We've been asked to bid on a tender from a regional electricity distributor. Their line crews lose hours carrying tools and steel fittings across rivers and up to pylons, so they want a folding six-rotor drone that flies 10 kg out, lets the parcel go without landing and comes home. A parcel is up to 200 × 180 × 160 mm and has to stay covered on the way. If a drop is called off, the drone lands with the load still aboard, at up to 1 m/s. The pilot also needs a steady zoom picture, straight down and 130° to either side of the nose, with nothing of the aircraft in the way.

Folded, it has to fit a 900 mm cube in the van, and with rotors spread it uses a launch platform 2.1 m wide. One person sets it up without tools or loose parts. Ready to fly but without a parcel, it may weigh 20 kg. They already own 6-cell, 22 Ah packs (74 wide, 97 high, 208 long, 2.5 kg) and use two in series for 44.4 V. On those, they want 0.21 h of hover with the full load, using four fifths of the charge, at 3.6 kW. It works outdoors from -20 to 60 °C, and the tender says IP43. Their depot must be able to change a damaged arm with hand tools.

We'd build 150 a year. Tenders like this go on price, so aim for 7,000 euros a craft to build, packs aside. We're a normal small drone maker: machining, sheet metal, welding, composites, printing and electronics assembly in house or nearby, and the usual outside suppliers for castings, mouldings, forgings, extrusions, springs, rubber and circuit boards.

# The design

**What the loads ask**

I budget 15.2 kg for the craft, so it hovers at 25.2 kg: 41 N a rotor at 4,050 rpm. Thrust grows with speed squared, so 5,670 rpm gives 41.2 × 1.96 = 81 N, twice the hover. I size the arms for 100 N.

Stopping from 1 m/s in about 8.5 mm is 6 g. Each leg then takes 25.2 × 9.81 × 6 / 2 = 742 N.

**Rotor size between the van and the battery**

Two packs hold 977 Wh. Four fifths of that, at 3.6 kW, lasts 0.217 h. Ideal hover power with 24 in propellers is 1.9 kW, so the drive must reach 52 % overall.

| Propeller | Result at the brief's limits |
|---|---|
| 20 in | 4.3 kW at the same efficiency: 0.18 h, too short |
| **24 in** | 3.6 kW; 1,882 mm over the discs |
| 28 in | 2,190 mm over the discs, too wide; the longer folded arms would reach the ground |

**Folding into 900 mm**

| Arms | Verdict |
|---|---|
| Swing level round the hub | Tips 560 mm from the centre: 1,120 mm wide, too big |
| Pull off | Six loose parts and six plugs at every set-up |
| **Fold down** | About 755 × 740 × 800 mm, standing on its skids |

The hinge pin lies 22.5 mm below the tube's axis. Thrust turns the arm upward and presses its heel on the bracket's wall, so the lock carries only the arm's weight. A ramp on the heel lifts a sprung plunger, whose cone then wedges behind the lip. Lifting its handle 4.5 mm frees the arm.

At 100 N the hinge moment is 100 × 0.475 = 47.5 N m. With the heel's pressure centred about 28 mm above the pin, the pin carries 1.7 kN. The 30 × 28 mm carbon tube sees 42.7 N m at the sleeve's end, or 67 MPa. Aluminium of that size would weigh 125 g against 69 g, which is 0.34 kg over six arms.

**Letting go of 10 kg**

| Carrier | Verdict |
|---|---|
| Sling and hook | Parcel uncovered, and it swings |
| Box with two floor flaps | Two hinge lines, with the parcel on the seam |
| **Box with one floor door** | One hinge line and one hook |

The door hinges in front, where the airstream helps to shut it. Stock spring hinges return it with 0.9 N m, so it needs no closing motor. The hook's pin hangs straight under the servo's shaft, so the servo turns only against friction, though its shaft carries the pull. The parcel goes in through a 202 × 200 mm opening at the back, and the way out below is 237 × 302 mm.

The 3 mm door is carbon-epoxy. Taken as a beam of 7 GPa phenolic laminate, it would sag about 15 mm under the parcel and reach about 90 MPa in a 6 g laden landing, close to what such laminate stands. At about 50 GPa it sags 15 × 7 / 50 = 2 mm and is several times stronger, at a higher price.

**Clearing the camera's view**

Fixed legs are lighter, but a camera turned 130° and tilted 37° down looks straight at a skid. These legs swing up 77°, which puts the skids about 325 mm above the camera's axis.

In a landing, 742 N acts 199 mm outside the leg's pivot, and the links push back on a 26.5 mm lever: 5.6 kN. Two links on 7 mm pins bear 5,600 / (2 × 7 × 5) = 80 MPa. Crank and link stand just past dead centre against stop pins, so this force misses the servo's gears. The strut bends at about 300 MPa at the socket's mouth. That would yield common 6061 aluminium tube, so it is carbon.

**Torque, axis by axis**

| Axis | Needs | Has |
|---|---|---|
| Rotor | 600 W / 424 rad/s = 1.4 N m at most in hover | 1.6 rated, 3 peak; direct drive, two 696 bearings |
| Leg | Under 1.9 N m, for 0.47 kg taken 0.4 m out | 2 rated, 4.1 peak; 350:1 servo; a spring helps |
| Door hook | 64 N × 0.2 × 24.5 mm = 0.3 N m | 2 rated |
| Gimbal, three axes | 0.04 N m, for 0.45 kg 10 mm off balance | 0.12 rated, 0.25 peak; direct drive |

Arms and blades fold by hand.

**Materials and processes at 150 a year**

| Pieces | Material | Process and what it asks |
|---|---|---|
| Hub plates, battery bay, box without its drop door, camera shelf | Phenolic laminate | Routed flat; tabs or screws join them |
| Drop door | Carbon-epoxy laminate | Routed flat from 3 mm sheet |
| Hinge brackets, sleeves, leg sockets, cranks, links | 7075-T6 | Milled; slits end in the saw's arc |
| Posts, hangers, cheeks | 6061-T6 | Milled |
| Pod mounts, 900 a year | 6061-T6 | Sawn from one extruded profile, then milled |
| Pivot pins; bushes | 420 stainless; phosphor bronze | Turned; pins hardened and ground |
| Canopy; hub panels and controller covers; lenses | ASA; PA6-GF30; PC | Moulded, with draft and even walls |
| Gimbal arms, cable liners, pack guides | PA12 | Powder printed, without tooling |
| Box angles | 6063-T6 | Sawn from stock |
| Skid feet | EPDM | Compression moulded |

The cost aim decides the laminate of all plates but the drop door. Carbon-epoxy would be several times stiffer, but phenolic is much cheaper over this many plates. Motors, speed controllers, servos, tubes, hinges, camera block and avionics are bought.

**Power and leads**

A copper-heavy board between the hub plates joins the packs without a common fuse, so no main fuse can cut off all six arms at once. With a single 5 V regulator behind a single 2 A fuse, the failure of either would stop all six rotors, so a second regulator with its own 2 A fuse feeds the flight controller through a separate input. Each arm has its own 70 A fuse and an XT60 plug. Behind a clamp, each arm's supply leads have a bow with 44 mm of slack, of which folding takes 32 mm. Gimbal leads run through hollow shafts, where turning only twists them.

**Assembly and depot work**

Brackets and standoffs go on the lower plate, then battery bay and legs. The power board goes in and the upper plate closes the hub. Arms, box and gimbal are built aside; the box's door goes on once the box hangs. Avionics, canopy and packs come last.

To change an arm, the depot lifts off the canopy and the avionics plate, pulls the arm's two plugs, frees the lead clamp, and removes the lock's two screws and the hinge pin.

**Check against the brief**

| Target | Verdict |
|---|---|
| 10 kg payload | Twice the hover thrust by calculation, or 1.8 times at the 17.3 kg estimated below; to be tested |
| Parcel 200 × 180 × 160 mm, covered | Met for size; its 269 mm side diagonal passes the 302 mm way out. The loaded door's sag opens a gap of about 2 mm under the side walls, which a lip or seal must still cover |
| Release without landing | To be tested |
| Laden landing at 1 m/s | To be tested; the door's 90 MPa is a fraction of what carbon-epoxy stands. The skids govern: 371 N a foot, 232 mm from the tee's sleeve, bends them at about 380 MPa, and more if one foot lands first. Whether their tube stands that or must grow has to be worked out before the test |
| Camera view | Range met: 150° each way and straight down. Clear picture to be tested: at 130° the box's corner lies 20 to 30° off the axis, and may show at the wide end of the zoom, so a setting, still to be programmed, must limit the picture to 20° off the axis there. Steadiness is to be tested too |
| 900 mm cube | Met: about 755 × 740 × 800 mm |
| 2.1 m platform | Met: 1,882 mm |
| 20 kg | Met on the 15.2 kg budget; a piece-by-piece estimate gives 17.3 kg, still inside |
| Owner's packs, 44.4 V | Voltage met: 2 × 22.2 V. Size met only on paper: 97 mm packs have 97.5 mm under the guides, so their tolerance and swelling have to be measured, and the guides thinned to suit |
| 0.21 h at 3.6 kW | Missed on the estimate: 17.3 kg would mean about 4.1 kW and 0.19 h. The craft must lose 2.1 kg, plus what the parts still missing add; whether milled parts and box walls can spare that much has to be worked out, and the hover then tested |
| -20 to 60 °C | To be tested; lithium polymer is commonly limited to about 60 °C and warms in use, so the buyer must first give the packs' limits |
| IP43 | Missed for the whole craft: only the avionics under the canopy are meant to reach it. The side windows of the hinge brackets reach about 5 mm past the hub's panels, so lips on the panels cover them to within 0.5 mm, and a mesh with 0.5 mm openings covers the air hole under the hub. But the hub is open round the leads in its grommets, and the bay below, at its sides and at its ends. These openings need covers; how they pass the leads, let air in through mesh finer than 1 mm and open by hand behind the packs has to be worked out, and cooling and tightness then have to be tested |
| Set-up without tools or loose parts | Met: the arms lock as they swing up, the blades turn out by hand, and the packs' gate is hinged and has a hand bolt |
| Arm change with hand tools | To be tested: the lead clamp has to be reached about 17 mm in under the upper plate |
| 7,000 euros | Not costed, which must be done before the bid; served by phenolic plates, extruded pods, stock hinges and printed small parts, while the carbon-epoxy door adds to it |

Weak spots:
- Phenolic plates may prove too flexible for flight. Carbon-epoxy to the same outlines is the remedy, at a higher price.
- Nothing latches a folded arm; it only hangs on its rubber buffer. It needs a captive catch or strap for the van.

The model that follows still lacks the saving in weight, the covers for the bay and the hub's lead holes, the door's lip or seal and the folded arms' catch. All four hold up its release.

design.py (build123d, millimetres) builds the pieces and their assembly, and ends with product, the parts list, where each made piece names the folder of its shop programs. Its other words: bodies: what moves as one, the first standing still; joins: how the copies of a body hold; joints: a tree, each at 0 in the pose drawn; stops: copies that meet at the end of a range; loops: pins that close a linkage; followers: pushed along until they touch; springs: their two ends; cables: drawn only; order: each copy with the way it comes from, and how far; show: about six seconds of the product at work; carries: the load of its use; yearly: how many are made in a year; spec: the ratings, loads, sizes and flows of such a product; drives: what moves each axis; tools: tool points with their payload; balances: it walks, flies, swims or balances. Part 1 of 4:

FILE: design.py
"""Folding hexacopter for 10 kg loads, with retracting legs, drop box and gimbal camera. The nose points to -y."""
import math
from collections import defaultdict
from contextlib import contextmanager
from functools import cache

from build123d import *


def sin(degrees):
    return math.sin(math.radians(degrees))


def cos(degrees):
    return math.cos(math.radians(degrees))


def tan(degrees):
    return math.tan(math.radians(degrees))


def ring_of(radius, count, first=0):
    return [(radius * cos(first + 360 * k / count), radius * sin(first + 360 * k / count)) for k in range(count)]


def four(x, y):
    return [(x, y), (-x, y), (-x, -y), (x, -y)]


# ---- Threads and fits
PITCH = {2.5: 0.45, 3: 0.5, 4: 0.7, 5: 0.8, 8: 1.25}  # ISO metric coarse
CLEAR = {2.2: 2.6, 2.5: 2.9, 3: 3.4, 4: 4.5, 5: 5.5}
RUN, PRESS, DOWEL_FIT = 0.04, 0.03, 0.02  # off a running shaft or a ground tube; on a pressed bush; off a dowel's hole
LEAD_IN, SUNK_D, END_THREAD = 0.4, 6.8, 7
GLUE_GAP, PRINT_GAP = 0.1, 0.4  # on a bonded seat; off a sintered bush
SIDES = (1, -1)

# ---- Hub
ARMS = 6
HUB_Z, PLATE_T, HUB_GAP, HUB_APOTHEM = 604, 2.5, 44, 156
FLOOR_Z = HUB_Z + PLATE_T
ROOF_Z = FLOOR_Z + HUB_GAP
DECK_Z = ROOF_Z + PLATE_T
PANEL_BACK, PANEL_T, PANEL_L = 149, 2, 119
RIBS, RIB_PITCH, RIB_H, RIB_T = 14, 8.8, 8, 1.8
PANEL_TAB_X, PANEL_TAB_W = 25, 14
PANEL_LIP = [(0, 0), (3.25, 5.6), (1.95, 6.35), (-1.3, 0.75)]  # from the panel's end, along the bracket's side
HUB_MESH = (88, 122, 0.3)  # over the air hole in the lower plate
STANDOFF_D = 6
INNER_STANDOFFS = four(72, 48)
SERVICE_APOTHEM = 70  # the power board comes out through this opening in the upper plate
LEAD_HOLES, LEAD_HOLE_D = [(107, 65), (-107, 65)], 30  # beside the bay; the battery plugs pass their grommets
LOOM_HOLES, LOOM_HOLE_D = [(112, -55), (-112, -55)], 20
MAST_HOLE, SMALL_HOLE_D = (-122, 0), 14  # the plug goes through before the split grommet
# Bulkhead sockets under the hub: places, thread and pitch
PAYLOAD_SOCKETS, PAYLOAD_THREAD = [(108, -82), (-108, -82)], (12, 1)  # M12, A-coded
ANTENNA_SOCKETS, ANTENNA_THREAD, ANTENNA_HOLE = [(134, 50), (-134, 50)], (6.35, 0.706), 6.5  # SMA, 1/4-36
BULKHEAD_H, PANEL_NUT_T, COUPLING_L, PAYLOAD_PLUG_L, ANTENNA_L = 6, 2, 4, 30, 60
COUPLING_Z = HUB_Z - PANEL_NUT_T - 1

# ---- Canopy: height, half width, half length and half width of the end facet at each crease
CANOPY_ROWS = [(2, 108, 150, 60), (3.5, 107.9, 149.9, 60), (13, 88, 135, 53), (50, 60, 88, 32)]
CANOPY_SLANT, CANOPY_WALL, CANOPY_SEAT = 1.7, 2, 3.5
CANOPY_SCREWS = four(41, 139)
VENTS, VENT_PITCH, VENT_Y, VENT = 6, 7.5, 116, (26, 3.6)
SEAL_T, SEAL_W, SEAL_OUT = 3, 5, 0.5  # the rim squeezes the foam by a third
MEMBRANE = (48, 39, 0.3)  # keeps the rain out of each vent

# ---- Arm hinge and lock
HINGE_R, HINGE_Z, HINGE_DROP = 182, 614, 22.5
DIHEDRAL, FOLD, SIDE_FOLD = 8, 95, 86.1  # the side arms come to rest on the legs' buffers
BRACKET_W, BRACKET_BACK, WALL_BACK, WALL_R, FORK_W = 45, 135, 156, 168, 37
WING_SCREWS = [(141, 18.5), (141, -18.5)]
WALL_SCREWS = [(162, 10), (162, -10)]
PIN_D, PIN_GROOVE, HINGE_BUSH_D, HINGE_FLANGE = 5, 4, 7, 0.9
CLIP_T, PIN_PLAY = 0.7, 0.15  # DIN 6799
SLEEVE_D, SLEEVE_END, SLEEVE_SEAT, LUG_R, LUG_END = 35, 48, -2, 6.5, 10
RAMP_Z, LIP_X, LIP_Z, LIP_LAND = 17.4, 2, 22, 0.6  # a ramp of 25 degrees lifts the plunger even when dry
KEEL_W, PINCH_Z, SLEEVE_PINCH = 12, -20, (24, 37)
SAW_D, SAW_W = 50, 1.2  # a sawn slit ends in the saw's arc
SLEEVE_SAW = (28, -37)
GUSSET = [(LUG_END, -HINGE_DROP - LUG_R), (SLEEVE_PINCH[1] + 4, PINCH_Z - 3.5)]  # the keel's edge, which lands on the fold buffer
BUFFER, BUFFER_SQUEEZE, BUFFER_SEAT = (14, 14, 4), 0.3, (6, 22)  # 25 mm from the pivot, squeezed so by the hanging arm
APRON_TOP, APRON_W = 607.5, 18  # the packs pass beside it
CLOCK_PIN_D, CLOCK_PIN_L, SLEEVE_PIN_X, POD_PIN_X = 3, 5, 30, -28  # spring pins set the rotor's tilt and reach
CABLE_WAY_Z, CABLE_WAY_D, SLEEVE_WAY_D, GUIDE_WALL, LINER_T = 630, 22, 26, 3, 1
HINGE_LINER_BORE, HINGE_LINER_MOUTH = 18, 1.6  # the arm's XT60 plug passes
LEAD_CLAMP_R, LEAD_BOW = 89, 38  # the clamp leaves the plug room to come out
LOCK_LIFT, LOCK_FOOT, LOCK_UNDER, LOCK_H, LOCK_W = 4.5, 4, 6.2, 19, 11
TAKE_UP = 0.8  # the handle stands clear of its block, so that the plunger's cone wedges on the lip
PLUNGER_D, PLUNGER_NECK, STEM_D, PLUNGER_TIP, PLUNGER_SEAT, LOCK_SPRING_L = 7, 5, 4, 2.5, 9, 8
HANDLE_D, HANDLE_L, HANDLE_EDGE, STEM_HOLE, PLUNGER_NOSE = 9, 32, 0.8, 4.2, 1.2

# ---- Arm and pod; the pod's origin is on the tube's axis under the rotor
TUBE_D, TUBE_L, ROTOR_X = 30, 510, 475
POD_BACK, COLLAR_END, CLAMP_BACK, KEEL_END, POD_END = -134, -125, -34, 28, 38
POD_UNDER, POD_TOP, POD_W, NECK_W, KEEL_Z, POD_SLIT = 15.5, 19, 46, 32, -23.5, 2
POD_PINCH, POD_WINDOWS, POD_WINDOW_D = (-24, 20), (-23, 0, 23), 11
WIRE_SLOT_X, WIRE_SLOT, SLOT_LINER_L = -112, (24, 17), 8
MOTOR_D, MOTOR_H, MOTOR_SHAFT = 76, 39, 6
MOTOR_SCREWS, PROP_SCREWS = ring_of(16, 4, 45), ring_of(10, 4)  # PCD 32 M4 and PCD 20 M3
ACCESS_D = 8.2
SLOTS, POLES, STACK_Z, STACK_H, STATOR_D, TOWER_D = 24, 28, 11, 15, 68, 22
MOTOR_BEARING_Z = (3, 24)
COVER_END, COVER_WALL, COVER_FINS = -41, 1.6, [(-119, -99), (-89, -53)]
COVER_SCREWS = [(x, y) for x in (-116, -54) for y in (18.8, -18.8)]
ESC_X, ESC = -101, (50, 29, 14)  # its supply leads leave downward, through the slot
PHASE_PLUG, PHASE_SOCKET = (20, 8, 24), 6  # MR60
LENS_D, LENS_L, LENS_FLANGE, LENS_WALL = 34, 17, 3.2, 2
LENS_SCREWS = [(13, 14.5), (-13, 14.5)]
LAMP_D, LAMP_FLAT, BOARD_T = 31.6, 14.9, 1.6  # the flat keys the board in the lens

# ---- Propeller, 24 x 8 in: distance from the blade's pivot, chord, thickness, angle
BLADE_ROWS = [(3, 17, 5.6, 0), (15, 19, 5.6, 0), (28, 27, 5.6, 8), (44, 40, 5.4, 15), (70, 50, 5, 17), (110, 48, 4.2, 13),
              (160, 41, 3.4, 10), (210, 33, 2.7, 8), (250, 26, 2.1, 7), (276, 17, 1.5, 6)]
BLADE_X, ROOT_D, ROOT_T, PROP_HUB_T, PROP_CAP_T, BLADE_FOLD = 28, 20, 6.3, 5, 2, 138
SHOULDER_D, BLADE_SHOULDER, BLADE_THREAD, PITCH_SHOULDER, PITCH_THREAD = 5, 15, 6.5, 6, 5
PROP_CAP_W = 14

# ---- Battery bay and rails
RAIL_X, RAIL_Z, RAIL_D, RAIL_FRONT, RAIL_BACK = 85, 486, 10, -380, 170
POST_Y, POST_IN, POST_OUT, POST_W, POST_SCREW_Y = (-85, 95), 5, 11, 16, 10
EAR_L, EAR_SCREW, POST_SLIT, POST_EAR_Y, POST_UNDER = 14, 9.5, 2.5, 4, 8
RAIL_SEAT, RAIL_CAP, RAIL_CAP_END = 10.1, (12.6, 15), 3
TRAY_Z, TRAY_T, TRAY = 495, 3, (166, 228)
PACK, PACK_X, PACK_FRONT = (74, 208, 97), 37.2, -99
TRAY_TOP, MAT_T, MAT = TRAY_Z + TRAY_T, 1, (142, 196)
PACK_Z = TRAY_TOP + MAT_T
BAY_WALL_X, BAY_WALL_T, BAY_WALL_L, BAY_MID = 78, 2, 156, 5
BAY_TABS, BAY_TAB_W, BAY_WALL_PLAY = (-20, 20), 16, 0.3
GUIDE_X, GUIDE_Y, GUIDE_W, GUIDE_SCREWS = 61, (-70, 95), 8, (-60, 70)  # hold the packs down
GUIDE_H = HUB_Z - PACK_Z - PACK[2] - 0.5
PACK_PAD = (50, 30, 4)  # foam on gate and walls, squeezed by 30 %
GATE_Z, GATE_H = 550, 40  # a latched gate behind the packs
GATE_Y = PACK_FRONT + PACK[1] + 0.7 * PACK_PAD[2]
PILLAR_Y, PILLAR_D, BUMPER_D, BUMPER_L, BUMPER_Z = -105, 10, 12, 26, (504, 571)
PLUG_AT, PLUG = (108, 93, 536), (21, 11, 28)
HANGER_W, HANGER_EAR, HANGER_SLIT, HANG_Z = 12, 4.5, 2.5, 455
BOX_HANGERS, SHELF_HANGERS = (-108, 55), (-352, -230)

# ---- Battery gate and loading hatch: stock butt hinges 30 x 30 and spring bolts, with holes at 20 x 20
FLAP_T, FLAP_GAP, FLAP_SWING = 2.5, 1, 148
BUTT_L, BUTT_R, FITTING_T, FITTING_HOLE = 30, 2.5, 1.5, 10
BOLT_D, BOLT_Z, BOLT_THROW, BOLT_KNOB = 6, 5.5, 8, -20
GATE_HALF = RAIL_X + (POST_IN + POST_OUT) / 2 - FITTING_HOLE

# ---- Legs; a leg's origin is its pivot, with z up the strut and x outward
LEG_PIVOT, SPLAY, RETRACT = (109, 563), 20, 77
FOOT_D, FOOT_L, FOOT_BORE = 34, 37, 30
LEG_L = (LEG_PIVOT[1] - FOOT_D / 2) / cos(SPLAY)
STRUT_D, STRUT_TOP, STRUT_L, SKID_D, SKID_L = 25, -16, 552, 16, 542
SOCKET_W, SOCKET_END, SOCKET_NECK, SOCKET_PIN, SOCKET_PINCH, SOCKET_SAW = 30, -66, -12, (-18, -45), (-17.5, -59), (-35, -42)
CHEEK_IN, CHEEK_T, CHEEK_SCREWS = 27.5, 8, (88, 112, 136)
LEG_PIN_D, LEG_GROOVE, LEG_BUSH_D, JOURNAL_D, CRANK_BUSH_D = 7, 5, 9, 12, 14
LINK_W, LINK_T, LINK_Y = 14, 5, SOCKET_W / 2 + 0.1
CRANK_AT, CRANK_L, LINK_L, LEVER_W, CRANK_T, CRANK_HUB = (165, 590), 36, 59, 14, 6, 16
WEB_IN, BRIDGE, KNEE_PIN_L = LINK_Y + LINK_T + 0.3, (6, 5), 14  # the bridge between the crank's webs clears the raised leg
WEB_OUT, JOURNAL_END = WEB_IN + CRANK_T, CHEEK_IN + CHEEK_T - 0.5
DETENT_R, DETENT_OFF, DIMPLE, DIMPLE_ANGLE = 23, 0.8, 2, 120  # the nose bears on one flank of its dimple
DETENT_THREAD, DETENT_L, DETENT_NOSE, DETENT_TRAVEL = 8, 16, 4.5, 1.5
CROSS_PIN_D, CROSS_PIN_Z, STRUT_BUFFER_Z, STRUT_BUFFER = 4, -30, -490, (29, 30)
ANCHOR_AT, ANCHOR_D, ANCHOR_GROOVE = (123, 587), 8, 5
COLLAR_Z, COLLAR_T, COLLAR_PIN, COLLAR_PINCH, COLLAR_EAR = -203, 7, 25, -18, 12
SPRING_PIN_D = 2.5
TEE_D, TEE_H, TEE_UNDER, TEE_NOSE, TEE_SLEEVE, TEE_BOLT_Z, TEE_FLATS = 30, 52, -13, 16, (20, 52), 45, 29
TEE_SEAT = LEG_L + STRUT_TOP - STRUT_L
SERVO, SERVO_NOSE, SERVO_SHAFT, SERVO_REACH, SERVO_FLATS = (46, 26, 36), 11, 6, 12, 4
SERVO_SCREWS = [(x, y) for x in (7.5, -18) for y in (9, -9)]

# ---- Cargo box
BOX_W, BOX_L, BOX_Z, SKIN, LID_T = 240, 324, 193, 1.5, 3
BOX_X, BOX_Y, BOX_TOP = BOX_W / 2 - SKIN, BOX_L / 2 - SKIN, HANG_Z - LID_T
ANGLE_W, ANGLE_T, ANGLE_LINE, EDGE_L, EDGE_SCREWS = 12, 3, 8, 200, (-85, 0, 85)
CORNER_SCREWS = (212, 325, 438)
LOADING_Z, LOADING, LOADING_HINGES, LOADING_BOLT = 332, (202, 200, 10), (270, 395), 348  # the load goes in through the back
LOADING_HALF, BOX_BACK = (LOADING[0] - FLAP_GAP) / 2, BOX_Y + FLAP_T
KNUCKLE_R, LEAF_T, LEAF_L, LEAF_W, LEAF_LINE, LEAF_HOLE = 6.5, 4.5, 67, 27.5, 19, 24  # a stock 67 x 55 spring hinge with holes at 48 x 38
BAR_SCREWS = [(x, z) for x in (-54, 15) for z in (226, 236)]
BAR_L, BAR_T, BAR_Z = 170, 6, (215, 239, 247)  # carries the door's hinges; its top is sloped, so that nothing lodges on it
# The door is hinged in front, where the airstream shuts it, and closes against the walls' lower edges. Its release is outside,
# so the way out is clear over 237 x 302 mm: a parcel whose side has a diagonal of up to 295 falls free
DOOR_TOP, DOOR_HINGE_X, DOOR_SWING = BOX_Z + LID_T, 52, 110  # past 90 degrees the springs catch the flung door
LEAF_SCREWS = [s * DOOR_HINGE_X + e * LEAF_HOLE for s in SIDES for e in SIDES]
DOOR_AXIS = (0, BAR_T + KNUCKLE_R - BOX_Y, DOOR_TOP + KNUCKLE_R)
KEEPER, KEEPER_SCREW, KEEPER_PIN, KEEPER_PIN_L = (26, 16, 10), 8, 5, 30  # under the door's lip
HOOK_DROP, HOOK_T, HOOK_SWING = 22, 6, 60
HOOK_Y, HOOK_Z = BOX_BACK + 8.5, BOX_Z - KEEPER[2] / 2 + HOOK_DROP
RELEASE_FACE, RELEASE_T, RELEASE_H, RELEASE_ROOM = BOX_BACK + 17, 4, 27, (-33, 14)
RELEASE_SCREWS = [(x, HOOK_Z + z) for x in (RELEASE_ROOM[0] - 11, RELEASE_ROOM[1] + 11) for z in (-7, 7)]
MAGNET_AT, MAGNET_D, DOOR_SWITCH, DOOR_SWITCH_Z = (-75, 156), 8, (25, 7, 5), 200  # tell that the door is shut
DOOR_SWITCH_X = MAGNET_AT[0] + 8  # the magnet's pole faces one end of the reed

# ---- Gimbal; y is counted from the yaw axis
YAW_Y, CAMERA_Z, PITCH_Y, ROLL_Y = -370, 308, -18, 76
SHELF_FRONT, SHELF_BACK, SHELF_HALF = -384, -203, 104
SHELF_HATCH_Y, SHELF_HATCH = YAW_Y + 52, (36, 36, 10)  # for the gimbal's leads
DAMPER_D, DAMPER_Z, DAMPER_T, BALL_H, BALL_NECK = 116, 410, 2, 14, 6
DAMPER_RING = ring_of(51, 18)
GIMBAL_POSTS = [DAMPER_RING[k] for k in (0, 2, 7, 9, 11, 16)]  # the last two are spare fixing points
BALLS = [p for p in DAMPER_RING if p not in GIMBAL_POSTS]
FLOAT_Z = DAMPER_Z + DAMPER_T + BALL_H
DRUM_D, DRUM_H, DRUM_BORE, YAW_TOP, PAD_T = 40, 16, 8, 407, 4
DRUM_SCREWS = ring_of(10, 3)  # PCD 20 M3
DRUM_STOP_R, DRUM_STOP_D, DRUM_STOP_H, DRUM_SWING = 16, 3, 2.5, 155  # a pin in a groove keeps the leads from winding up
YOKE_T, YOKE_H = 6, 22
IDLER_SEAT = 16.03  # a 625 bearing is bonded in
CAMERA_W, CAMERA_H, CAMERA_FRONT, CAMERA_BACK, CAMERA_WALL, HOOD_L, GLASS_D = 58, 62, -52, 45, 2, 7, 42
ZOOM, ZOOM_SCREWS, BACK_SCREWS = (42, 78, 46), (-20, 20), four(24, 26)
CONTROL_SCREW, YAW_LEAD_R = 28, 12
ATTITUDE_SENSOR = (20, 20, 3)  # on the zoom block

# ---- Avionics
MAST_AT, MAST_D, MAST_L, MAST_FOOT, PUCK_D = (-WING_SCREWS[0][0], WING_SCREWS[0][1]), 4, 116, 14, 54
MAST_THREAD = 9
CARRIER_T, CARRIER_CORNERS, HATCH_X, HATCH = 2, [(78, 54), (36, 98)], 56, (24, 64, 10)  # the avionics plate and its cable openings
AVIONICS_Z = DECK_Z + CARRIER_T
POWER_APOTHEM, POWER_POST, POWER_T, POWER_SCREWS = 62, 8, 2, [(52, 30), (-52, 30), (-52, -30), (52, -30)]
POWER_Z = FLOOR_Z + POWER_POST
BOARD_TOP, LOOM_Z = POWER_Z + POWER_T, ROOF_Z - 5
PACK_PADS = [(-21, 12), (-7, 26), (7, 26), (21, 12)]  # plus, the two ends of the series link, minus
PACK_HOLE = 4.4  # for 8 AWG
ARM_PAD_R, ARM_PLUG_R, ARM_PLUG, POLE_PITCH = 44, 46, (15.6, 8.2, 32), 7.2  # XT60
SIGNAL_SOCKET, REGULATOR_SOCKET, RADIO_SOCKET, SOCKET_H, LAMP_PAD = (53, -15), (8, -28), (33, 7), 6, 2.1
REGULATOR_AT, REGULATOR = (16, -112), (26, 44, 14)
BACKUP_AT, BACKUP_SOCKET = (0, 130), (-33, 7)  # the second 5 V regulator, and its socket on the power board
RADIO_SUPPLY_AT, RADIO_SUPPLY = (0, 100), (32, 18, 9)
PILOT, PILOT_PAD = (45, 72, 20), 3
PILOT_PITCH, PILOT_SOCKET_Z, BUS_PITCH, BUS_SOCKET_Z = 15, 8, 9, 7
RADIO_Y, RADIO, BUS_Y, BUS = -76, (62, 38, 18), 76, (56, 34, 14)
ROOF_CLIPS, SHELF_CLIP, WALL_CLIP_X, WALL_CLIPS = [(-66, -20), (-66, 100)], (2, -272), -111.5, (285, 405)  # hold the payload's leads


def on_arm(x, z, fold=0):
    """A point of the arm, as radius and height in the hub."""
    up, rise = z + HINGE_DROP, DIHEDRAL - fold
    return HINGE_R + x * cos(rise) - up * sin(rise), HINGE_Z + x * sin(rise) + up * cos(rise)


def on_buffer_seat(along):
    """A point under the fold buffer, so far down the folded keel."""
    top, end = (Vector(on_arm(*corner, FOLD)) for corner in GUSSET)
    down = (end - top).normalized()
    return tuple(top + down * along + Vector(down.Y, -down.X) * (BUFFER[2] - BUFFER_SQUEEZE))[:2]


APRON_R = on_buffer_seat(BUFFER_SEAT[0])[0]
LIP_EDGE = on_arm(LIP_X, LIP_Z)
LOCK_R = LIP_EDGE[0] + PLUNGER_D / 2 - RUN - (DECK_Z + LOCK_UNDER - LIP_EDGE[1]) * tan(DIHEDRAL)


def on_leg(x, z, splay=SPLAY):
    """A point of the leg, as (x, z) of the craft."""
    return LEG_PIVOT[0] + x * cos(splay) - z * sin(splay), LEG_PIVOT[1] + x * sin(splay) + z * cos(splay)


def crank_angle(splay, knee):
    """The retract crank's direction at that splay; knee is the side of dead centre."""
    x, z = on_leg(*SOCKET_PIN, splay)
    span = math.dist(CRANK_AT, (x, z))
    opening = math.acos((CRANK_L**2 + span**2 - LINK_L**2) / (2 * CRANK_L * span))
    return math.degrees(math.atan2(z - CRANK_AT[1], x - CRANK_AT[0]) + knee * opening)


CRANK_DOWN, CRANK_UP = crank_angle(SPLAY, -1), crank_angle(SPLAY + RETRACT, 1)


def on_crank(along, across):
    return CRANK_AT[0] + along * cos(CRANK_DOWN) - across * sin(CRANK_DOWN), CRANK_AT[1] + along * sin(CRANK_DOWN) + across * cos(CRANK_DOWN)


STOP_D = 5
STOP_AT = on_crank(28, -(LEVER_W + STOP_D) / 2)  # holds the crank past dead centre
DETENT_AT = on_crank(DETENT_R, -DETENT_OFF)  # presses the crank on its stops with 0.5 N m; 1.2 N m frees it
DETENT_TIP = WEB_OUT - DIMPLE + DETENT_NOSE / 2 * (1 / sin(DIMPLE_ANGLE / 2) - 1) + DETENT_OFF / tan(DIMPLE_ANGLE / 2)
LEG_SPRING_L = math.dist(ANCHOR_AT, on_leg(COLLAR_PIN, COLLAR_Z))

# ======================================================================== Features
X, Y, Z = Vector(1, 0, 0), Vector(0, 1, 0), Vector(0, 0, 1)
CUT = Mode.SUBTRACT
ON_BASE = (Align.CENTER, Align.CENTER, Align.MIN)


def outline(*corners):
    """A face through corners (x, y), or (x, y, radius) where one is rounded."""
    points, runs = [Vector(c[0], c[1]) for c in corners], []
    for k, (corner, p) in enumerate(zip(corners, points)):
        if len(corner) == 2:
            runs.append([p])
            continue
        back, on = (points[k - 1] - p).normalized(), (points[(k + 1) % len(points)] - p).normalized()
        half, radius = back.get_angle(on) / 2, corner[2]
        runs.append([p + back * (radius / tan(half)), p + (back + on).normalized() * (radius / sin(half) - radius), p + on * (radius / tan(half))])
    edges = []
    for run, following in zip(runs, runs[1:] + runs[:1]):
        edges += [Edge.make_three_point_arc(*run)] if len(run) == 3 else []
        edges += [Edge.make_line(run[-1], following[0])] if (run[-1] - following[0]).length > 1e-6 else []
    face = Face(Wire(edges))
    return face if face.normal_at().Z > 0 else -face


def block(xs, ys, zs, mode=Mode.ADD):
    with Locations([tuple(sum(span) / 2 for span in (xs, ys, zs))]):
        Box(*(abs(b - a) for a, b in (xs, ys, zs)), mode=mode)


def across(width):
    return -width / 2, width / 2


def boss(at, way, d, length, mode=Mode.ADD):
    with Locations(Plane(at, z_dir=way)):
        Cylinder(d / 2, length, align=ON_BASE, mode=mode)


def taper(at, way, d, end_d, length, mode=Mode.ADD):
    with Locations(Plane(at, z_dir=way)):
        Cone(d / 2, end_d / 2, length, align=ON_BASE, mode=mode)


def hole(at, way, d, depth):
    boss(at, way, d, depth, CUT)


def mouth(at, way, d, size=LEAD_IN):
    """A 90 degree countersink on a hole of that diameter."""
    taper(at, way, d + 2 * size, d, size, CUT)


def sunk_hole(at, way, depth):
    """Takes an ISO 10642 M3 screw."""
    hole(at, way, CLEAR[3], depth)
    mouth(at, way, CLEAR[3], (SUNK_D - CLEAR[3]) / 2)


def blind_thread(at, way, d, depth):
    """A tapped hole; the tap drill goes three pitches deeper."""
    core, drilled = d - PITCH[d], depth + 3 * PITCH[d]
    hole(at, way, d, depth)
    hole(at, way, core, drilled)
    taper(Vector(at) + way * drilled, way, core, 0, 0.3 * core, CUT)


def turned(*corners, mode=Mode.ADD):
    """Revolves corners (radius, z) about z."""
    revolve(Plane.XZ * outline(*corners), Axis.Z, mode=mode)


def spoke(k):
    return Rot(0, 0, 360 * k / ARMS)


def round_hub(points):
    """The points of one arm, for all six."""
    return [tuple((spoke(k) * Pos(*p)).position)[:2] for k in range(ARMS) for p in points]


# ======================================================================== Hub
def hub_outline():
    """A hexagon with its corners cut off behind the arms' heels."""
    nose = WALL_R - 0.4
    half = (HUB_APOTHEM / cos(30) - nose) * tan(60)
    return outline(*[(*p, 3) for p in round_hub([(nose, -half), (nose, half)])])


def panel_slots():
    return [spoke(k) * Pos(s * PANEL_TAB_X, PANEL_BACK + PANEL_T / 2) for k in range(ARMS) for s in SIDES]


POST_SCREWS = [(s * (RAIL_X + (POST_IN + POST_OUT) / 2), y + e * POST_SCREW_Y) for s in SIDES for y in POST_Y for e in SIDES]
RETRACT_SCREWS = [p for x in CHEEK_SCREWS for p in four(x, CHEEK_IN + CHEEK_T / 2)]
PACK_GUIDE_SCREWS = [(s * GUIDE_X, y) for s in SIDES for y in GUIDE_SCREWS]


@cache
def make_lower_plate():
    with BuildPart() as plate:
        with BuildSketch():
            add(hub_outline())
            with Locations(round_hub(WING_SCREWS + WALL_SCREWS) + INNER_STANDOFFS + CANOPY_SCREWS + POST_SCREWS + RETRACT_SCREWS + POWER_SCREWS + [(0, PILLAR_Y)]):
                Circle(CLEAR[3] / 2, mode=CUT)
            with Locations(panel_slots()):
                SlotCenterToCenter(PANEL_TAB_W, PANEL_T + 0.3, mode=CUT)
            with Locations([(s * BAY_WALL_X, BAY_MID + y) for s in SIDES for y in BAY_TABS]):
                SlotCenterToCenter(BAY_TAB_W, BAY_WALL_T + 0.3, rotation=90, mode=CUT)
            for points, d in ((LEAD_HOLES, LEAD_HOLE_D), (LOOM_HOLES, LOOM_HOLE_D), (PACK_GUIDE_SCREWS, CLEAR[3]),
                              (PAYLOAD_SOCKETS, PAYLOAD_THREAD[0] + 0.2), (ANTENNA_SOCKETS, ANTENNA_HOLE)):
                with Locations(points):
                    Circle(d / 2, mode=CUT)
            RectangleRounded(76, 110, 16, mode=CUT)  # air for the power board
        extrude(amount=PLATE_T)
    return plate.part


@cache
def make_upper_plate():
    with BuildPart() as plate:
        with BuildSketch() as plan:
            add(hub_outline())
            with Locations(round_hub(WING_SCREWS + WALL_SCREWS) + INNER_STANDOFFS + CANOPY_SCREWS):
                Circle(CLEAR[3] / 2, mode=CUT)
            with Locations(panel_slots()):
                SlotCenterToCenter(PANEL_TAB_W, PANEL_T + 0.3, mode=CUT)
            RegularPolygon(SERVICE_APOTHEM, ARMS, major_radius=False, rotation=30, mode=CUT)
            fillet([v for v in plan.vertices() if abs(math.hypot(v.X, v.Y) - SERVICE_APOTHEM / cos(30)) < 0.01], 10)
            with Locations(MAST_HOLE):
                Circle(SMALL_HOLE_D / 2, mode=CUT)
        extrude(amount=PLATE_T)
    return plate.part


@cache
def make_avionics_plate():
    """It comes off with four screws, and lays the power board and the arms' plugs open."""
    (x, y), (u, v) = CARRIER_CORNERS
    half = [(u, -v, 6), (x, -y, 6), (x, y, 6), (u, v, 6)]
    with BuildPart() as plate:
        with BuildSketch():
            add(outline(*half, *[(-a, -b, r) for a, b, r in half]))
            with Locations(INNER_STANDOFFS):
                Circle(CLEAR[3] / 2, mode=CUT)
            with Locations([(s * HATCH_X, 0) for s in SIDES]):
                RectangleRounded(*HATCH, mode=CUT)
        extrude(amount=CARRIER_T)
    return plate.part


@cache
def make_ribbed_panel():
    """Lies on its back: x along the hub's side, y up, z outward."""
    half = HUB_GAP / 2 - 0.2
    with BuildPart() as rib:
        with BuildSketch(Plane.XY.offset(PANEL_T)):
            Rectangle(RIB_T, 2 * half)
        extrude(amount=RIB_H, taper=1.5)
        with BuildSketch(Plane.YZ):
            add(outline((-half, 0), (half, 0), (half - 2, PANEL_T + RIB_H, 6), (2 - half, PANEL_T + RIB_H, 6)))
        extrude(amount=RIB_T, both=True, mode=Mode.INTERSECT)
    with BuildPart() as panel:
        with BuildSketch():
            Rectangle(PANEL_L, 2 * half)
            with Locations([(s * PANEL_TAB_X, 0) for s in SIDES]):
                Rectangle(PANEL_TAB_W, HUB_GAP + 2 * PLATE_T - 0.6)
        extrude(amount=PANEL_T)
        with GridLocations(RIB_PITCH, 0, RIBS, 1):
            add(rib.part)
        with BuildSketch(Plane.XY.offset(PANEL_T)):
            Rectangle(RIB_PITCH * (RIBS - 1), RIB_T)
        extrude(amount=RIB_H - 1, taper=1.5)
        with BuildSketch(Plane.XZ):  # lips that cover the side windows of the hinge brackets
            for s in SIDES:
                add(outline(*[(s * (PANEL_L / 2 + x), z) for x, z in PANEL_LIP]))
        extrude(amount=half, both=True)
    return panel.part


def canopy_outline(half_w, half_l, end, inset=0):
    side = half_l - CANOPY_SLANT * (half_w - end)
    shift = inset * math.hypot(1, CANOPY_SLANT)
    end, side = end - (shift - inset) / CANOPY_SLANT, side - shift + CANOPY_SLANT * inset
    half_w, half_l = half_w - inset, half_l - inset
    return outline((half_w, side), (end, half_l), (-end, half_l), (-half_w, side), (-half_w, -side), (-end, -half_l), (end, -half_l), (half_w, -side))


def canopy_creases(wall):
    """The rows of the outside or, with a wall, of the room under it, each with its inset."""
    rows = [*CANOPY_ROWS[:-1], (CANOPY_ROWS[-1][0] - wall, *CANOPY_ROWS[-1][1:])]
    return [(*row, share * wall) for row, share in zip(rows, (1, 2, 1.8, 0.5))]


@cache
def canopy_body(wall=0):
    return Solid.make_loft([Pos(0, 0, z) * canopy_outline(*row).outer_wire() for z, *row in canopy_creases(wall)], ruled=True)


@cache
def make_canopy():
    with BuildPart() as posts:
        for x, y in CANOPY_SCREWS:
            taper((x, y, 0), Z, 9.6, 10.6, 20)
        add(canopy_body(), mode=Mode.INTERSECT)
    with BuildPart() as canopy:
        add(canopy_body())
        add(canopy_body(CANOPY_WALL), mode=CUT)
        add(posts.part)
        for x, y in CANOPY_SCREWS:
            taper((x, y, 0), Z, 9.6, 9.75, 3)
            hole((x, y, 0), Z, CLEAR[3], CANOPY_SEAT)
            taper((x, y, CANOPY_SEAT), Z, 6.6, 7.6, 20, CUT)
        with BuildSketch():  # air comes in at the front
            with Locations((0, -VENT_Y), (0, VENT_Y)), GridLocations(VENT_PITCH, 0, VENTS, 1):
                SlotOverall(*VENT, rotation=90)
        extrude(amount=CANOPY_ROWS[-1][0], mode=CUT)
    return canopy.part


@cache
def make_canopy_seal():
    with BuildPart() as seal:
        with BuildSketch():
            add(canopy_outline(*CANOPY_ROWS[0][1:], -SEAL_OUT))
            add(canopy_outline(*CANOPY_ROWS[0][1:], SEAL_W - SEAL_OUT), mode=CUT)
        extrude(amount=SEAL_T)
    return seal.part


MAST_BASE = [(0, 0), (7, 0), (7.5, 0.5), (7.5, 5), (5, 8), (5, 22), (3.2, 32), (0, 32)]


@cache
def make_mast_base():
    with BuildPart() as base:
        turned(*MAST_BASE)
        blind_thread((0, 0, 0), Z, 3, MAST_THREAD)
        hole((0, 0, MAST_FOOT), Z, MAST_D + 0.1, 20)
    return base.part


# ======================================================================== Arm hinge
def hinge_bracket(apron):
    """In the hub's frame, on the arm that points along x. The apron hangs under the hub and carries the fold buffer."""
    nose, half = HINGE_Z - FLOOR_Z, BRACKET_W / 2
    (_, seat_top), (toe, bottom) = (on_buffer_seat(along) for along in BUFFER_SEAT)
    if apron:
        under = [(WALL_R, FLOOR_Z), (WALL_R, bottom), (toe, bottom), (APRON_R, seat_top), (APRON_R, FLOOR_Z - 4.5, 6.2), (HINGE_R + nose + 0.5, FLOOR_Z + 2.5, nose)]
    else:
        under = [(HINGE_R + nose + 0.5, FLOOR_Z, nose)]
    with BuildPart() as bracket:
        with BuildSketch(Plane.XZ):
            add(outline((BRACKET_BACK, FLOOR_Z), *under, (HINGE_R + 2, ROOF_Z, 4), (BRACKET_BACK, ROOF_Z)))
            with Locations(((BRACKET_BACK + WALL_R) / 2 - 0.5, (FLOOR_Z + ROOF_Z) / 2)):
                RectangleRounded(26, 23, 6.5, mode=CUT)
        extrude(amount=half, both=True)
        if apron:
            with BuildSketch(Plane.YZ.offset(WALL_R)):
                add(outline((-FORK_W / 2, APRON_TOP, 6.2), (FORK_W / 2, APRON_TOP, 6.2), (FORK_W / 2, ROOF_Z), (-FORK_W / 2, ROOF_Z)))
                for s in SIDES:
                    add(outline((s * half, seat_top), (s * half, bottom), (s * APRON_W / 2, bottom), (s * APRON_W / 2, seat_top, 6.2)))
            extrude(amount=BRACKET_W, mode=CUT)
            block((APRON_R, HINGE_R + 10), across(FORK_W), (seat_top, ROOF_Z), CUT)
        else:
            block((WALL_R, HINGE_R + 10), across(FORK_W), (FLOOR_Z, ROOF_Z), CUT)
        block((BRACKET_BACK, WALL_BACK), across(30), (FLOOR_Z, ROOF_Z), CUT)
        hole((WALL_BACK, 0, CABLE_WAY_Z), X, CABLE_WAY_D, WALL_R - WALL_BACK)
        hole((HINGE_R, -half, HINGE_Z), Y, HINGE_BUSH_D, BRACKET_W)
        for x, y in WING_SCREWS + WALL_SCREWS:
            blind_thread((x, y, FLOOR_Z), Z, 3, 6.5)
            blind_thread((x, y, ROOF_Z), -Z, 3, 6.5)
    return bracket.part


@cache
def make_hinge_bracket():
    """For the side arms, which have the retracts under them."""
    return hinge_bracket(False)


@cache
def make_stop_bracket():
    """For the front and rear arms."""
    return hinge_bracket(True)


@cache
def make_hinge_cable_liner():
    """A smooth bush in the bracket's wall, rounded at both mouths; its flange lies under z = 0."""
    r, length = (CABLE_WAY_D - PRINT_GAP) / 2, WALL_R - WALL_BACK - 0.3
    with BuildPart() as liner:
        turned((HINGE_LINER_BORE / 2, -2, HINGE_LINER_MOUTH), (r + 3, -2), (r + 3, 0), (r, 0), (r, length), (HINGE_LINER_BORE / 2, length, HINGE_LINER_MOUTH))
    return liner.part


@cache
def make_sleeve_cable_liner():
    """In the arm's frame. Its rounded mouth lies flush in the heel, where the leads turn as the arm folds."""
    r = (SLEEVE_WAY_D - PRINT_GAP) / 2
    with BuildPart() as bell:
        turned((r - GUIDE_WALL, 0.3, 2.8), (r + 4, 0.3), (r + 4, 14), (r - GUIDE_WALL, 14))
    with BuildPart() as liner:
        boss((SLEEVE_SEAT, 0, 0), -X, 2 * r, 14)
        add(Plane((heel_x(0), 0, 0), z_dir=(cos(DIHEDRAL), 0, -sin(DIHEDRAL))) * bell.part, mode=Mode.INTERSECT)
    return liner.part


def heel_x(z):
    """Where the sleeve meets the bracket's wall, in the arm's frame."""
    return (WALL_R - HINGE_R + (z + HINGE_DROP) * sin(DIHEDRAL)) / cos(DIHEDRAL)


@cache
def make_arm_sleeve():
    """In the arm's frame: x along the tube, the origin over the pivot."""
    r, under = SLEEVE_D / 2, -HINGE_DROP - LUG_R
    with BuildPart() as sleeve:
        with BuildSketch(Plane.YZ.offset(SLEEVE_SEAT)) as section:
            Circle(r)
            Rectangle(KEEL_W, -under, align=(Align.CENTER, Align.MAX))
            fillet([v for v in section.sketch_local.vertices() if under + 1 < v.Y < -10], 5.5)
        extrude(amount=SLEEVE_END - SLEEVE_SEAT)
        block((SLEEVE_SEAT, LUG_END), across(SLEEVE_D), (under, 0))
        block((heel_x(under), LIP_X), across(SLEEVE_D), (under, LIP_Z))
        with BuildSketch(Plane.XZ):  # heel, pivot lug, gusset, and the lip with its ramp
            add(outline((heel_x(RAMP_Z), RAMP_Z), (heel_x(-14), -14), (-LUG_R + 1, under, LUG_R + 1), GUSSET[0], (*GUSSET[1], 4),
                        (SLEEVE_END, -r - 0.5), (SLEEVE_END, LIP_Z), (LIP_X - LIP_LAND, LIP_Z)))
        extrude(amount=r, both=True, mode=Mode.INTERSECT)
        hole((SLEEVE_END, 0, 0), -X, TUBE_D, SLEEVE_END - SLEEVE_SEAT)
        mouth((SLEEVE_END, 0, 0), -X, TUBE_D)
        hole((SLEEVE_SEAT, 0, 0), -X, SLEEVE_WAY_D, 15)
        hole((SLEEVE_PIN_X, 0, 0), Z, CLOCK_PIN_D, LIP_Z)
        hole((0, -r, -HINGE_DROP), Y, PIN_D, SLEEVE_D)
        with BuildSketch(Plane.XZ):
            with Locations((SLEEVE_SAW[0] + SAW_D / 2, SLEEVE_SAW[1])):
                SlotCenterToCenter(SAW_D, SAW_D)
        extrude(amount=SAW_W / 2, both=True, mode=CUT)
        for x in SLEEVE_PINCH:
            hole((x, 0, PINCH_Z), Y, CLEAR[3], r)
            hole((x, KEEL_W / 2, PINCH_Z), Y, 6, r)
            hole((x, 0, PINCH_Z), -Y, 3, r)
    return sleeve.part


def bush(bore, seat, length, flange_d, flange_t):
    """A flanged bush: the flange lies under z = 0, the pressed shank above."""
    r, edge = (seat + PRESS) / 2, 0.3
    with BuildPart() as part:
        turned((bore / 2, -flange_t), (flange_d / 2, -flange_t), (flange_d / 2, 0), (r, 0), (r, length - edge), (r - edge, length), (bore / 2, length))
    return part.part


def pivot_pin(d, groove, grip):
    """Hardened and ground; each groove takes a DIN 6799 clip."""
    near, far = grip / 2 + PIN_PLAY, grip / 2 + PIN_PLAY + CLIP_T + 0.1
    with BuildPart() as pin:
        Cylinder((d - RUN) / 2, grip + 6)
        chamfer(pin.edges().filter_by(GeomType.CIRCLE), LEAD_IN)
        for s in SIDES:
            turned((groove / 2, s * near), (d, s * near), (d, s * far), (groove / 2, s * far), mode=CUT)
    return pin.part


@cache
def make_hinge_bush():
    return bush(PIN_D, HINGE_BUSH_D, (BRACKET_W - FORK_W) / 2 - 0.2, 9.5, HINGE_FLANGE)


@cache
def make_hinge_pin():
    return pivot_pin(PIN_D, PIN_GROOVE, BRACKET_W)


@cache
def make_lock_block():
    """Stands on z = 0, with the plunger on the z axis."""
    back, front = WALL_BACK + 0.5 - LOCK_R, WALL_R - 0.5 - LOCK_R
    with BuildPart() as lock:
        with BuildSketch():
            add(outline((back, -14, 3), (front, -14, 3), (front, 14, 3), (back, 14, 3)))
        extrude(amount=LOCK_FOOT)
        with BuildSketch():
            add(outline((back, -LOCK_W / 2, 2), (0, -LOCK_W / 2), (0, LOCK_W / 2), (back, LOCK_W / 2, 2)))
            Circle(LOCK_W / 2)
        extrude(amount=LOCK_H)
        block((front, LOCK_W), across(2 * LOCK_W), (0, LOCK_UNDER), CUT)
        hole((0, 0, 0), Z, PLUNGER_D, PLUNGER_SEAT + LOCK_SPRING_L)
        hole((0, 0, 0), Z, STEM_HOLE, LOCK_H)
        for x, y in WALL_SCREWS:
            hole((x - LOCK_R, y, 0), Z, CLEAR[3], LOCK_FOOT)
    return lock.part


PLUNGER_STOP, PLUNGER_END = PLUNGER_SEAT + LOCK_SPRING_L - LOCK_LIFT, LOCK_H + TAKE_UP + HANDLE_D - 1


@cache
def make_lock_plunger():
    """Its cone lies along the lip, takes up the hinge's play, and is too steep for the arm to push out."""
    r, neck, stem = PLUNGER_D / 2 - RUN, PLUNGER_NECK / 2, STEM_D / 2
    with BuildPart() as plunger:
        turned((0, PLUNGER_TIP), (r - (LOCK_UNDER - PLUNGER_TIP) * tan(DIHEDRAL), PLUNGER_TIP, PLUNGER_NOSE), (r, LOCK_UNDER), (r, PLUNGER_SEAT),
               (neck, PLUNGER_SEAT), (neck, PLUNGER_STOP), (stem, PLUNGER_STOP), (stem, PLUNGER_END - LEAD_IN), (stem - LEAD_IN, PLUNGER_END), (0, PLUNGER_END))
    return plunger.part


LOCK_SPRING_D, LOCK_WIRE, LOCK_PRELOAD = 6.4, 0.5, 3


@cache
def make_lock_spring():
    return tube(LOCK_SPRING_D, LOCK_SPRING_D - 2 * LOCK_WIRE, LOCK_SPRING_L)


@cache
def make_lock_handle():
    with BuildPart() as handle:
        Cylinder(HANDLE_D / 2, HANDLE_L)
        chamfer(handle.edges().filter_by(GeomType.CIRCLE), HANDLE_EDGE)
        hole((-HANDLE_D / 2, 0, 0), X, STEM_D, HANDLE_D)
    return handle.part


# ======================================================================== Pod
@cache
def pod_section(bore):
    """The extruded profile: deck, neck, tube ring and keel."""
    with BuildSketch() as section:
        Circle(SLEEVE_D / 2)
        Rectangle(NECK_W, POD_TOP, align=(Align.CENTER, Align.MIN))
        add(outline((-KEEL_W / 2, 0), (-KEEL_W / 2, KEEL_Z, 1), (KEEL_W / 2, KEEL_Z, 1), (KEEL_W / 2, 0)))
        with Locations((0, (POD_UNDER + POD_TOP) / 2)):
            RectangleRounded(MOTOR_D + 3, POD_TOP - POD_UNDER, 0.5)
        Circle(bore / 2, mode=CUT)
    return section.sketch


@cache
def make_pod_mount():
    with BuildPart() as mount:
        with BuildSketch(Plane.YZ.offset(POD_BACK)):
            add(pod_section(TUBE_D))
        extrude(amount=POD_END - POD_BACK)
        with BuildSketch() as plan:
            Circle(MOTOR_D / 2 - 0.5)
            add(outline((POD_BACK, -POD_W / 2, 5), (0, -POD_W / 2), (0, POD_W / 2), (POD_BACK, POD_W / 2, 5)))
            Rectangle(POD_END, SLEEVE_D + 1, align=(Align.MIN, Align.CENTER))
            fillet([v for v in plan.vertices() if abs(math.hypot(v.X, v.Y) - MOTOR_D / 2 + 0.5) < 0.01], 5.5)
        extrude(amount=-KEEL_Z, both=True, mode=Mode.INTERSECT)
        block((COLLAR_END, CLAMP_BACK), across(MOTOR_D), (KEEL_Z, POD_UNDER), CUT)
        for span in ((POD_BACK, COLLAR_END), (KEEL_END, POD_END)):
            block(span, across(SLEEVE_D), (KEEL_Z, -SLEEVE_D / 2 - 0.5), CUT)
        block((CLAMP_BACK, POD_END), across(POD_SLIT), (KEEL_Z, 0), CUT)
        with BuildSketch(Plane.XY.offset(POD_UNDER)):
            with Locations((WIRE_SLOT_X, 0)):
                SlotOverall(*WIRE_SLOT)
            with Locations([(0, s * 26.5) for s in SIDES]):
                SlotOverall(32, 11)  # air for the motor
        extrude(amount=POD_TOP - POD_UNDER, mode=CUT)
        for x, y in MOTOR_SCREWS:
            hole((x, y, POD_TOP), -Z, CLEAR[4], POD_TOP - POD_UNDER)
            hole((x, y, POD_UNDER), -Z, ACCESS_D, POD_UNDER - KEEL_Z)
        for x, y in COVER_SCREWS:
            hole((x, y, POD_TOP), -Z, CLEAR[2.2], POD_TOP - POD_UNDER)
        hole((POD_PIN_X, 0, 0), Z, CLOCK_PIN_D, POD_TOP)
        for x in POD_PINCH:
            hole((x, 0, PINCH_Z), Y, CLEAR[3], KEEL_W / 2)
            hole((x, 0, PINCH_Z), -Y, 3, KEEL_W / 2)
        for x in POD_WINDOWS:
            hole((x, -SLEEVE_D / 2, 0), Y, POD_WINDOW_D, SLEEVE_D)
        for y, z in LENS_SCREWS:
            blind_thread((POD_END, y, z), -X, 2.5, 6)
        mouth((POD_BACK, 0, 0), X, TUBE_D)
    return mount.part


# The cover's height, and how far its inner end, outer end and sides stand in
COVER_ROWS = [(0, 0, 0, 0), (6, 0.2, 0.2, 0.2), (7, 0.9, 0.9, 0.9), (14, 1.2, 1.2, 1.2), (21, 12, 4, 5)]


@cache
def cover_body(wall=0):
    sections = []
    for z, inner, outer, side in COVER_ROWS:
        top = z == COVER_ROWS[-1][0]
        inset = wall * (0.5 if top else 1)
        x0, x1, y, r = POD_BACK + inner + inset, COVER_END - outer - inset, POD_W / 2 - side - inset, 5 - inset
        drop = wall if top else wall * 0.4 * (z > 10)
        sections.append(Pos(0, 0, z - drop) * outline((x0, -y, r), (x1, -y, r), (x1, y, r), (x0, y, r)).outer_wire())
    return Solid.make_loft(sections, ruled=True)


@cache
def make_controller_cover():
    with BuildPart() as bosses:
        for x, y in COVER_SCREWS:
            taper((x, y, 0), Z, 5.4, 5.9, COVER_ROWS[-1][0])
        add(cover_body(COVER_WALL / 2), mode=Mode.INTERSECT)
    with BuildPart() as cover:
        add(cover_body())
        with BuildSketch(Plane.XY.offset(COVER_ROWS[-1][0])):
            for inner, outer in COVER_FINS:
                with Locations(((inner + outer) / 2, 0)), GridLocations(0, 6, 1, 5):
                    Rectangle(outer - inner, 1.6)
        extrude(amount=1.5, taper=5)
        add(cover_body(COVER_WALL), mode=CUT)
        add(bosses.part)
        for x, y in COVER_SCREWS:
            taper((x, y, 0), Z, 1.85, 1.6, 13, CUT)
        with BuildSketch(Plane.YZ.offset(COVER_END - 4)):  # the phase wires leave here
            add(outline((-8, 0), (8, 0), (7.4, 5.5), (-7.4, 5.5)))
        extrude(amount=5, mode=CUT)
    return cover.part


def lamp_outline(play=0):
    with BuildSketch() as disc:
        Circle(LAMP_D / 2 + play)
        with Locations((0, LAMP_FLAT + play)):
            Rectangle(LAMP_D, LAMP_D, align=(Align.CENTER, Align.MIN), mode=CUT)
    return disc.sketch


@cache
def make_lamp_lens():
    """Its seat is z = 0; x and y are the pod's y and z."""
    r, inner = LENS_D / 2, LENS_D / 2 - LENS_WALL
    with BuildPart() as lens:
        with BuildSketch():
            Circle(r + 1.2)
            with Locations(LENS_SCREWS):
                Circle(3.6)
        extrude(amount=LENS_FLANGE)
        turned((0, LENS_FLANGE), (r, LENS_FLANGE), (r - 0.6, LENS_L, 10), (0, LENS_L))
        turned((0, 0), (inner, 0), (inner - 0.6, LENS_L - LENS_WALL, 8), (0, LENS_L - LENS_WALL), mode=CUT)
        extrude(lamp_outline(0.25), BOARD_T + 0.25, mode=CUT)
        for x, y in LENS_SCREWS:
            hole((x, y, 0), Z, CLEAR[2.5], LENS_FLANGE)
    return lens.part


@cache
def make_lamp_board():
    with BuildPart() as board:
        extrude(lamp_outline(), BOARD_T)
    return board.part


@cache
def make_propeller_hub():
    with BuildPart() as hub:
        with BuildSketch() as plan:
            SlotCenterToCenter(2 * BLADE_X, ROOT_D - 4)
            Circle(14.5)
            fillet([v for v in plan.vertices() if 5 < abs(v.X) < 14], 6)
            Circle(MOTOR_SHAFT / 2, mode=CUT)
            with Locations(PROP_SCREWS):
                Circle(CLEAR[3] / 2, mode=CUT)
            with Locations([(s * BLADE_X, 0) for s in SIDES]):
                Circle(SHOULDER_D / 2, mode=CUT)  # the plain shoulders go right through, so that no thread is bent
        extrude(amount=PROP_HUB_T)
    return hub.part

@cache
def make_propeller_cap():
    """Ties the two blade screws together, and takes half of the blades' pull."""
    with BuildPart() as cap:
        with BuildSketch():
            SlotCenterToCenter(2 * BLADE_X, PROP_CAP_W)
            SlotOverall(30, 7, mode=CUT)
            with Locations([(s * BLADE_X, 0) for s in SIDES]):
                Circle(SHOULDER_D / 2, mode=CUT)
        extrude(amount=PROP_CAP_T)
    return cap.part


# ======================================================================== Battery bay
TRAY_SCREWS, POST_PINCH_SCREWS = ([(s * (RAIL_X - EAR_SCREW), y + e * POST_EAR_Y) for s in SIDES for y in POST_Y] for e in SIDES)


@cache
def make_bay_post():
    """The rail runs along y through the origin; x is outward."""
    top, seat, under, half = HUB_Z - RAIL_Z, TRAY_Z - RAIL_Z, -POST_UNDER, POST_W / 2
    flare = POST_SCREW_Y + 6
    with BuildPart() as post:
        with BuildSketch(Plane.YZ.offset(POST_IN)):
            add(outline((-half, under), (half, under), (half, top - 34, 20), (flare, top - 12, 6), (flare, top), (-flare, top), (-flare, top - 12, 6), (-half, top - 34, 20)))
            with Locations((0, top - 24)):
                SlotOverall(22, 8, rotation=90, mode=CUT)
        extrude(amount=POST_OUT - POST_IN)
        block((-EAR_L, POST_IN), across(POST_W), (under, seat))
        hole((0, -half, 0), Y, RAIL_SEAT, POST_W)
        block((-EAR_L, 0), across(POST_W), across(POST_SLIT), CUT)
        for s in SIDES:  # one thread takes the tray's screw from above, the other the pinch screw from below
            mouth((0, s * half, 0), -s * Y, RAIL_SEAT)
            hole((-EAR_SCREW, s * POST_EAR_Y, 0), Z, 3, seat)
            hole((-EAR_SCREW, s * POST_EAR_Y, 0), -Z, CLEAR[3], -under)
            blind_thread(((POST_IN + POST_OUT) / 2, s * POST_SCREW_Y, top), -Z, 3, 6.5)
            hole(((POST_IN + POST_OUT) / 2, -half, GATE_Z - RAIL_Z + s * FITTING_HOLE), Y, 3, POST_W)  # for the gate
    return post.part


@cache
def tray_windows():
    with BuildSketch() as windows:
        with GridLocations(70, 66, 2, 3):
            RectangleRounded(50, 52, 8)
    return windows.sketch


@cache
def make_tray_mat():
    with BuildPart() as mat:
        with BuildSketch():
            RectangleRounded(*MAT, 5)
            add(tray_windows(), mode=CUT)
        extrude(amount=MAT_T)
    return mat.part


@cache
def make_battery_tray():
    with BuildPart() as tray:
        with BuildSketch():
            RectangleRounded(*TRAY, 8)
            add(tray_windows(), mode=CUT)
            with Locations([(s * BAY_WALL_X, BAY_MID + y) for s in SIDES for y in BAY_TABS]):
                SlotCenterToCenter(BAY_TAB_W, BAY_WALL_T + 0.3, rotation=90, mode=CUT)
            with Locations((0, PILLAR_Y)):
                Circle(CLEAR[3] / 2, mode=CUT)
        extrude(amount=TRAY_T)
        for x, y in TRAY_SCREWS:
            sunk_hole((x, y, TRAY_T), -Z, TRAY_T)
    return tray.part


@cache
def make_bay_wall():
    """Lies flat: x runs fore and aft, y up."""
    high = HUB_Z - TRAY_TOP - BAY_WALL_PLAY
    with BuildPart() as wall:
        with BuildSketch():
            RectangleRounded(BAY_WALL_L, high, 4)
            with Locations([(x, 0) for x in BAY_TABS]):
                Rectangle(BAY_TAB_W, high + 2 * PLATE_T)
            with Locations([(x + u, v) for x in BAY_TABS for u, v in four(BAY_TAB_W / 2 + 2, high / 2)]):
                Circle(2, mode=CUT)  # reliefs for the cutter
            with Locations([(s * 56, 0) for s in SIDES]):
                RectangleRounded(24, 76, 8, mode=CUT)
        extrude(amount=BAY_WALL_T)
    return wall.part


@cache
def make_bay_pillar():
    with BuildPart() as pillar:
        Cylinder(PILLAR_D / 2, HUB_Z - TRAY_TOP, align=ON_BASE)
        chamfer(pillar.edges().filter_by(GeomType.CIRCLE), 0.5)
        blind_thread((0, 0, 0), Z, 3, END_THREAD)
        blind_thread((0, 0, HUB_Z - TRAY_TOP), -Z, 3, END_THREAD)
    return pillar.part


@cache
def make_pack_guide():
    """Hangs from z = 0; its ramp leads the pack in."""
    front, back = GUIDE_Y
    with BuildPart() as guide:
        with BuildSketch(Plane.YZ):
            add(outline((front, 0), (front, -GUIDE_H, 2), (back - 15, -GUIDE_H, 10), (back, -2), (back, 0)))
        extrude(amount=GUIDE_W / 2, both=True)
        for y in GUIDE_SCREWS:
            hole((0, y, 0), -Z, 2.3, GUIDE_H - 1.3)  # blind, so that no screw can reach the pack
    return guide.part


@cache
def make_pack_pad():
    with BuildPart() as pad:
        with BuildSketch():
            Rectangle(*PACK_PAD[:2])
        extrude(amount=PACK_PAD[2])
        chamfer(pad.faces().sort_by(Axis.Z)[-1].edges(), 2)
    return pad.part


@cache
def make_gate_jamb():
    """Stands on a rear post, and carries the gate's hinge or keep."""
    with BuildPart() as jamb:
        with BuildSketch():
            RectangleRounded(FITTING_HOLE, BUTT_L, 2)
            with Locations([(0, s * FITTING_HOLE) for s in SIDES]):
                Circle(CLEAR[3] / 2, mode=CUT)
        extrude(amount=GATE_Y + FLAP_T - POST_Y[1] - POST_W / 2)
    return jamb.part


def fitting_screws(half, hinges, bolt, side):
    """On a flap (side -1) or its frame (side 1): the hinges are at x = -half, the bolt at x = half."""
    return [(s * (half + side * FITTING_HOLE), y + e * FITTING_HOLE) for s, heights in ((-1, hinges), (1, [bolt])) for y in heights for e in SIDES]


GATE_FITTINGS, LOADING_FITTINGS = (GATE_HALF, [GATE_Z], GATE_Z), (LOADING_HALF, LOADING_HINGES, LOADING_BOLT)


def flap(fittings, middle, height, corner):
    """Lies with its inner face up; the screws' heads are flush with that face."""
    with BuildPart() as leaf:
        with BuildSketch():
            with Locations((0, middle)):
                RectangleRounded(2 * fittings[0] - FLAP_GAP, height, corner)
        extrude(amount=FLAP_T)
        for x, y in fitting_screws(*fittings, -1):
            sunk_hole((-x, y, FLAP_T), -Z, FLAP_T)
    return leaf.part


@cache
def make_battery_gate():
    return flap(GATE_FITTINGS, GATE_Z, GATE_H, 3)


@cache
def make_rail_hanger():
    """The rail runs along y through the origin; the pinch ear points to x."""
    half, drop = HANGER_W / 2, HANG_Z - RAIL_Z
    with BuildPart() as hanger:
        with BuildSketch(Plane.XZ):
            add(outline((-half, drop), (half, drop), (half, -7, 3.1), (EAR_L, -7, 1.5), (EAR_L, HANGER_EAR, 1), (half, HANGER_EAR, 3.5), (3, 8, 4), (-8, 8, 7.5), (-8, -5, 4.5), (-half, -9, 4.5)))
            Circle(RAIL_SEAT / 2, mode=CUT)
            Rectangle(EAR_L, HANGER_SLIT, align=(Align.MIN, Align.CENTER), mode=CUT)
        extrude(amount=half, both=True)
        for s in SIDES:
            mouth((0, s * half, 0), -s * Y, RAIL_SEAT)
        hole((EAR_SCREW, 0, 0), Z, CLEAR[3], HANGER_EAR)
        hole((EAR_SCREW, 0, 0), -Z, 3, END_THREAD + 1)
        blind_thread((0, 0, drop), Z, 4, 9)
    return hanger.part


@cache
def make_power_board():
    with BuildPart() as board:
        with BuildSketch():
            RegularPolygon(POWER_APOTHEM, ARMS, major_radius=False, rotation=30)
            with Locations(POWER_SCREWS):
                Circle(3.2 / 2, mode=CUT)
            with Locations(PACK_PADS):
                Circle(PACK_HOLE / 2, mode=CUT)
            with Locations(round_hub([(ARM_PAD_R, s * POLE_PITCH / 2) for s in SIDES])):
                Circle(2.7 / 2, mode=CUT)
        extrude(amount=POWER_T)
    return board.part
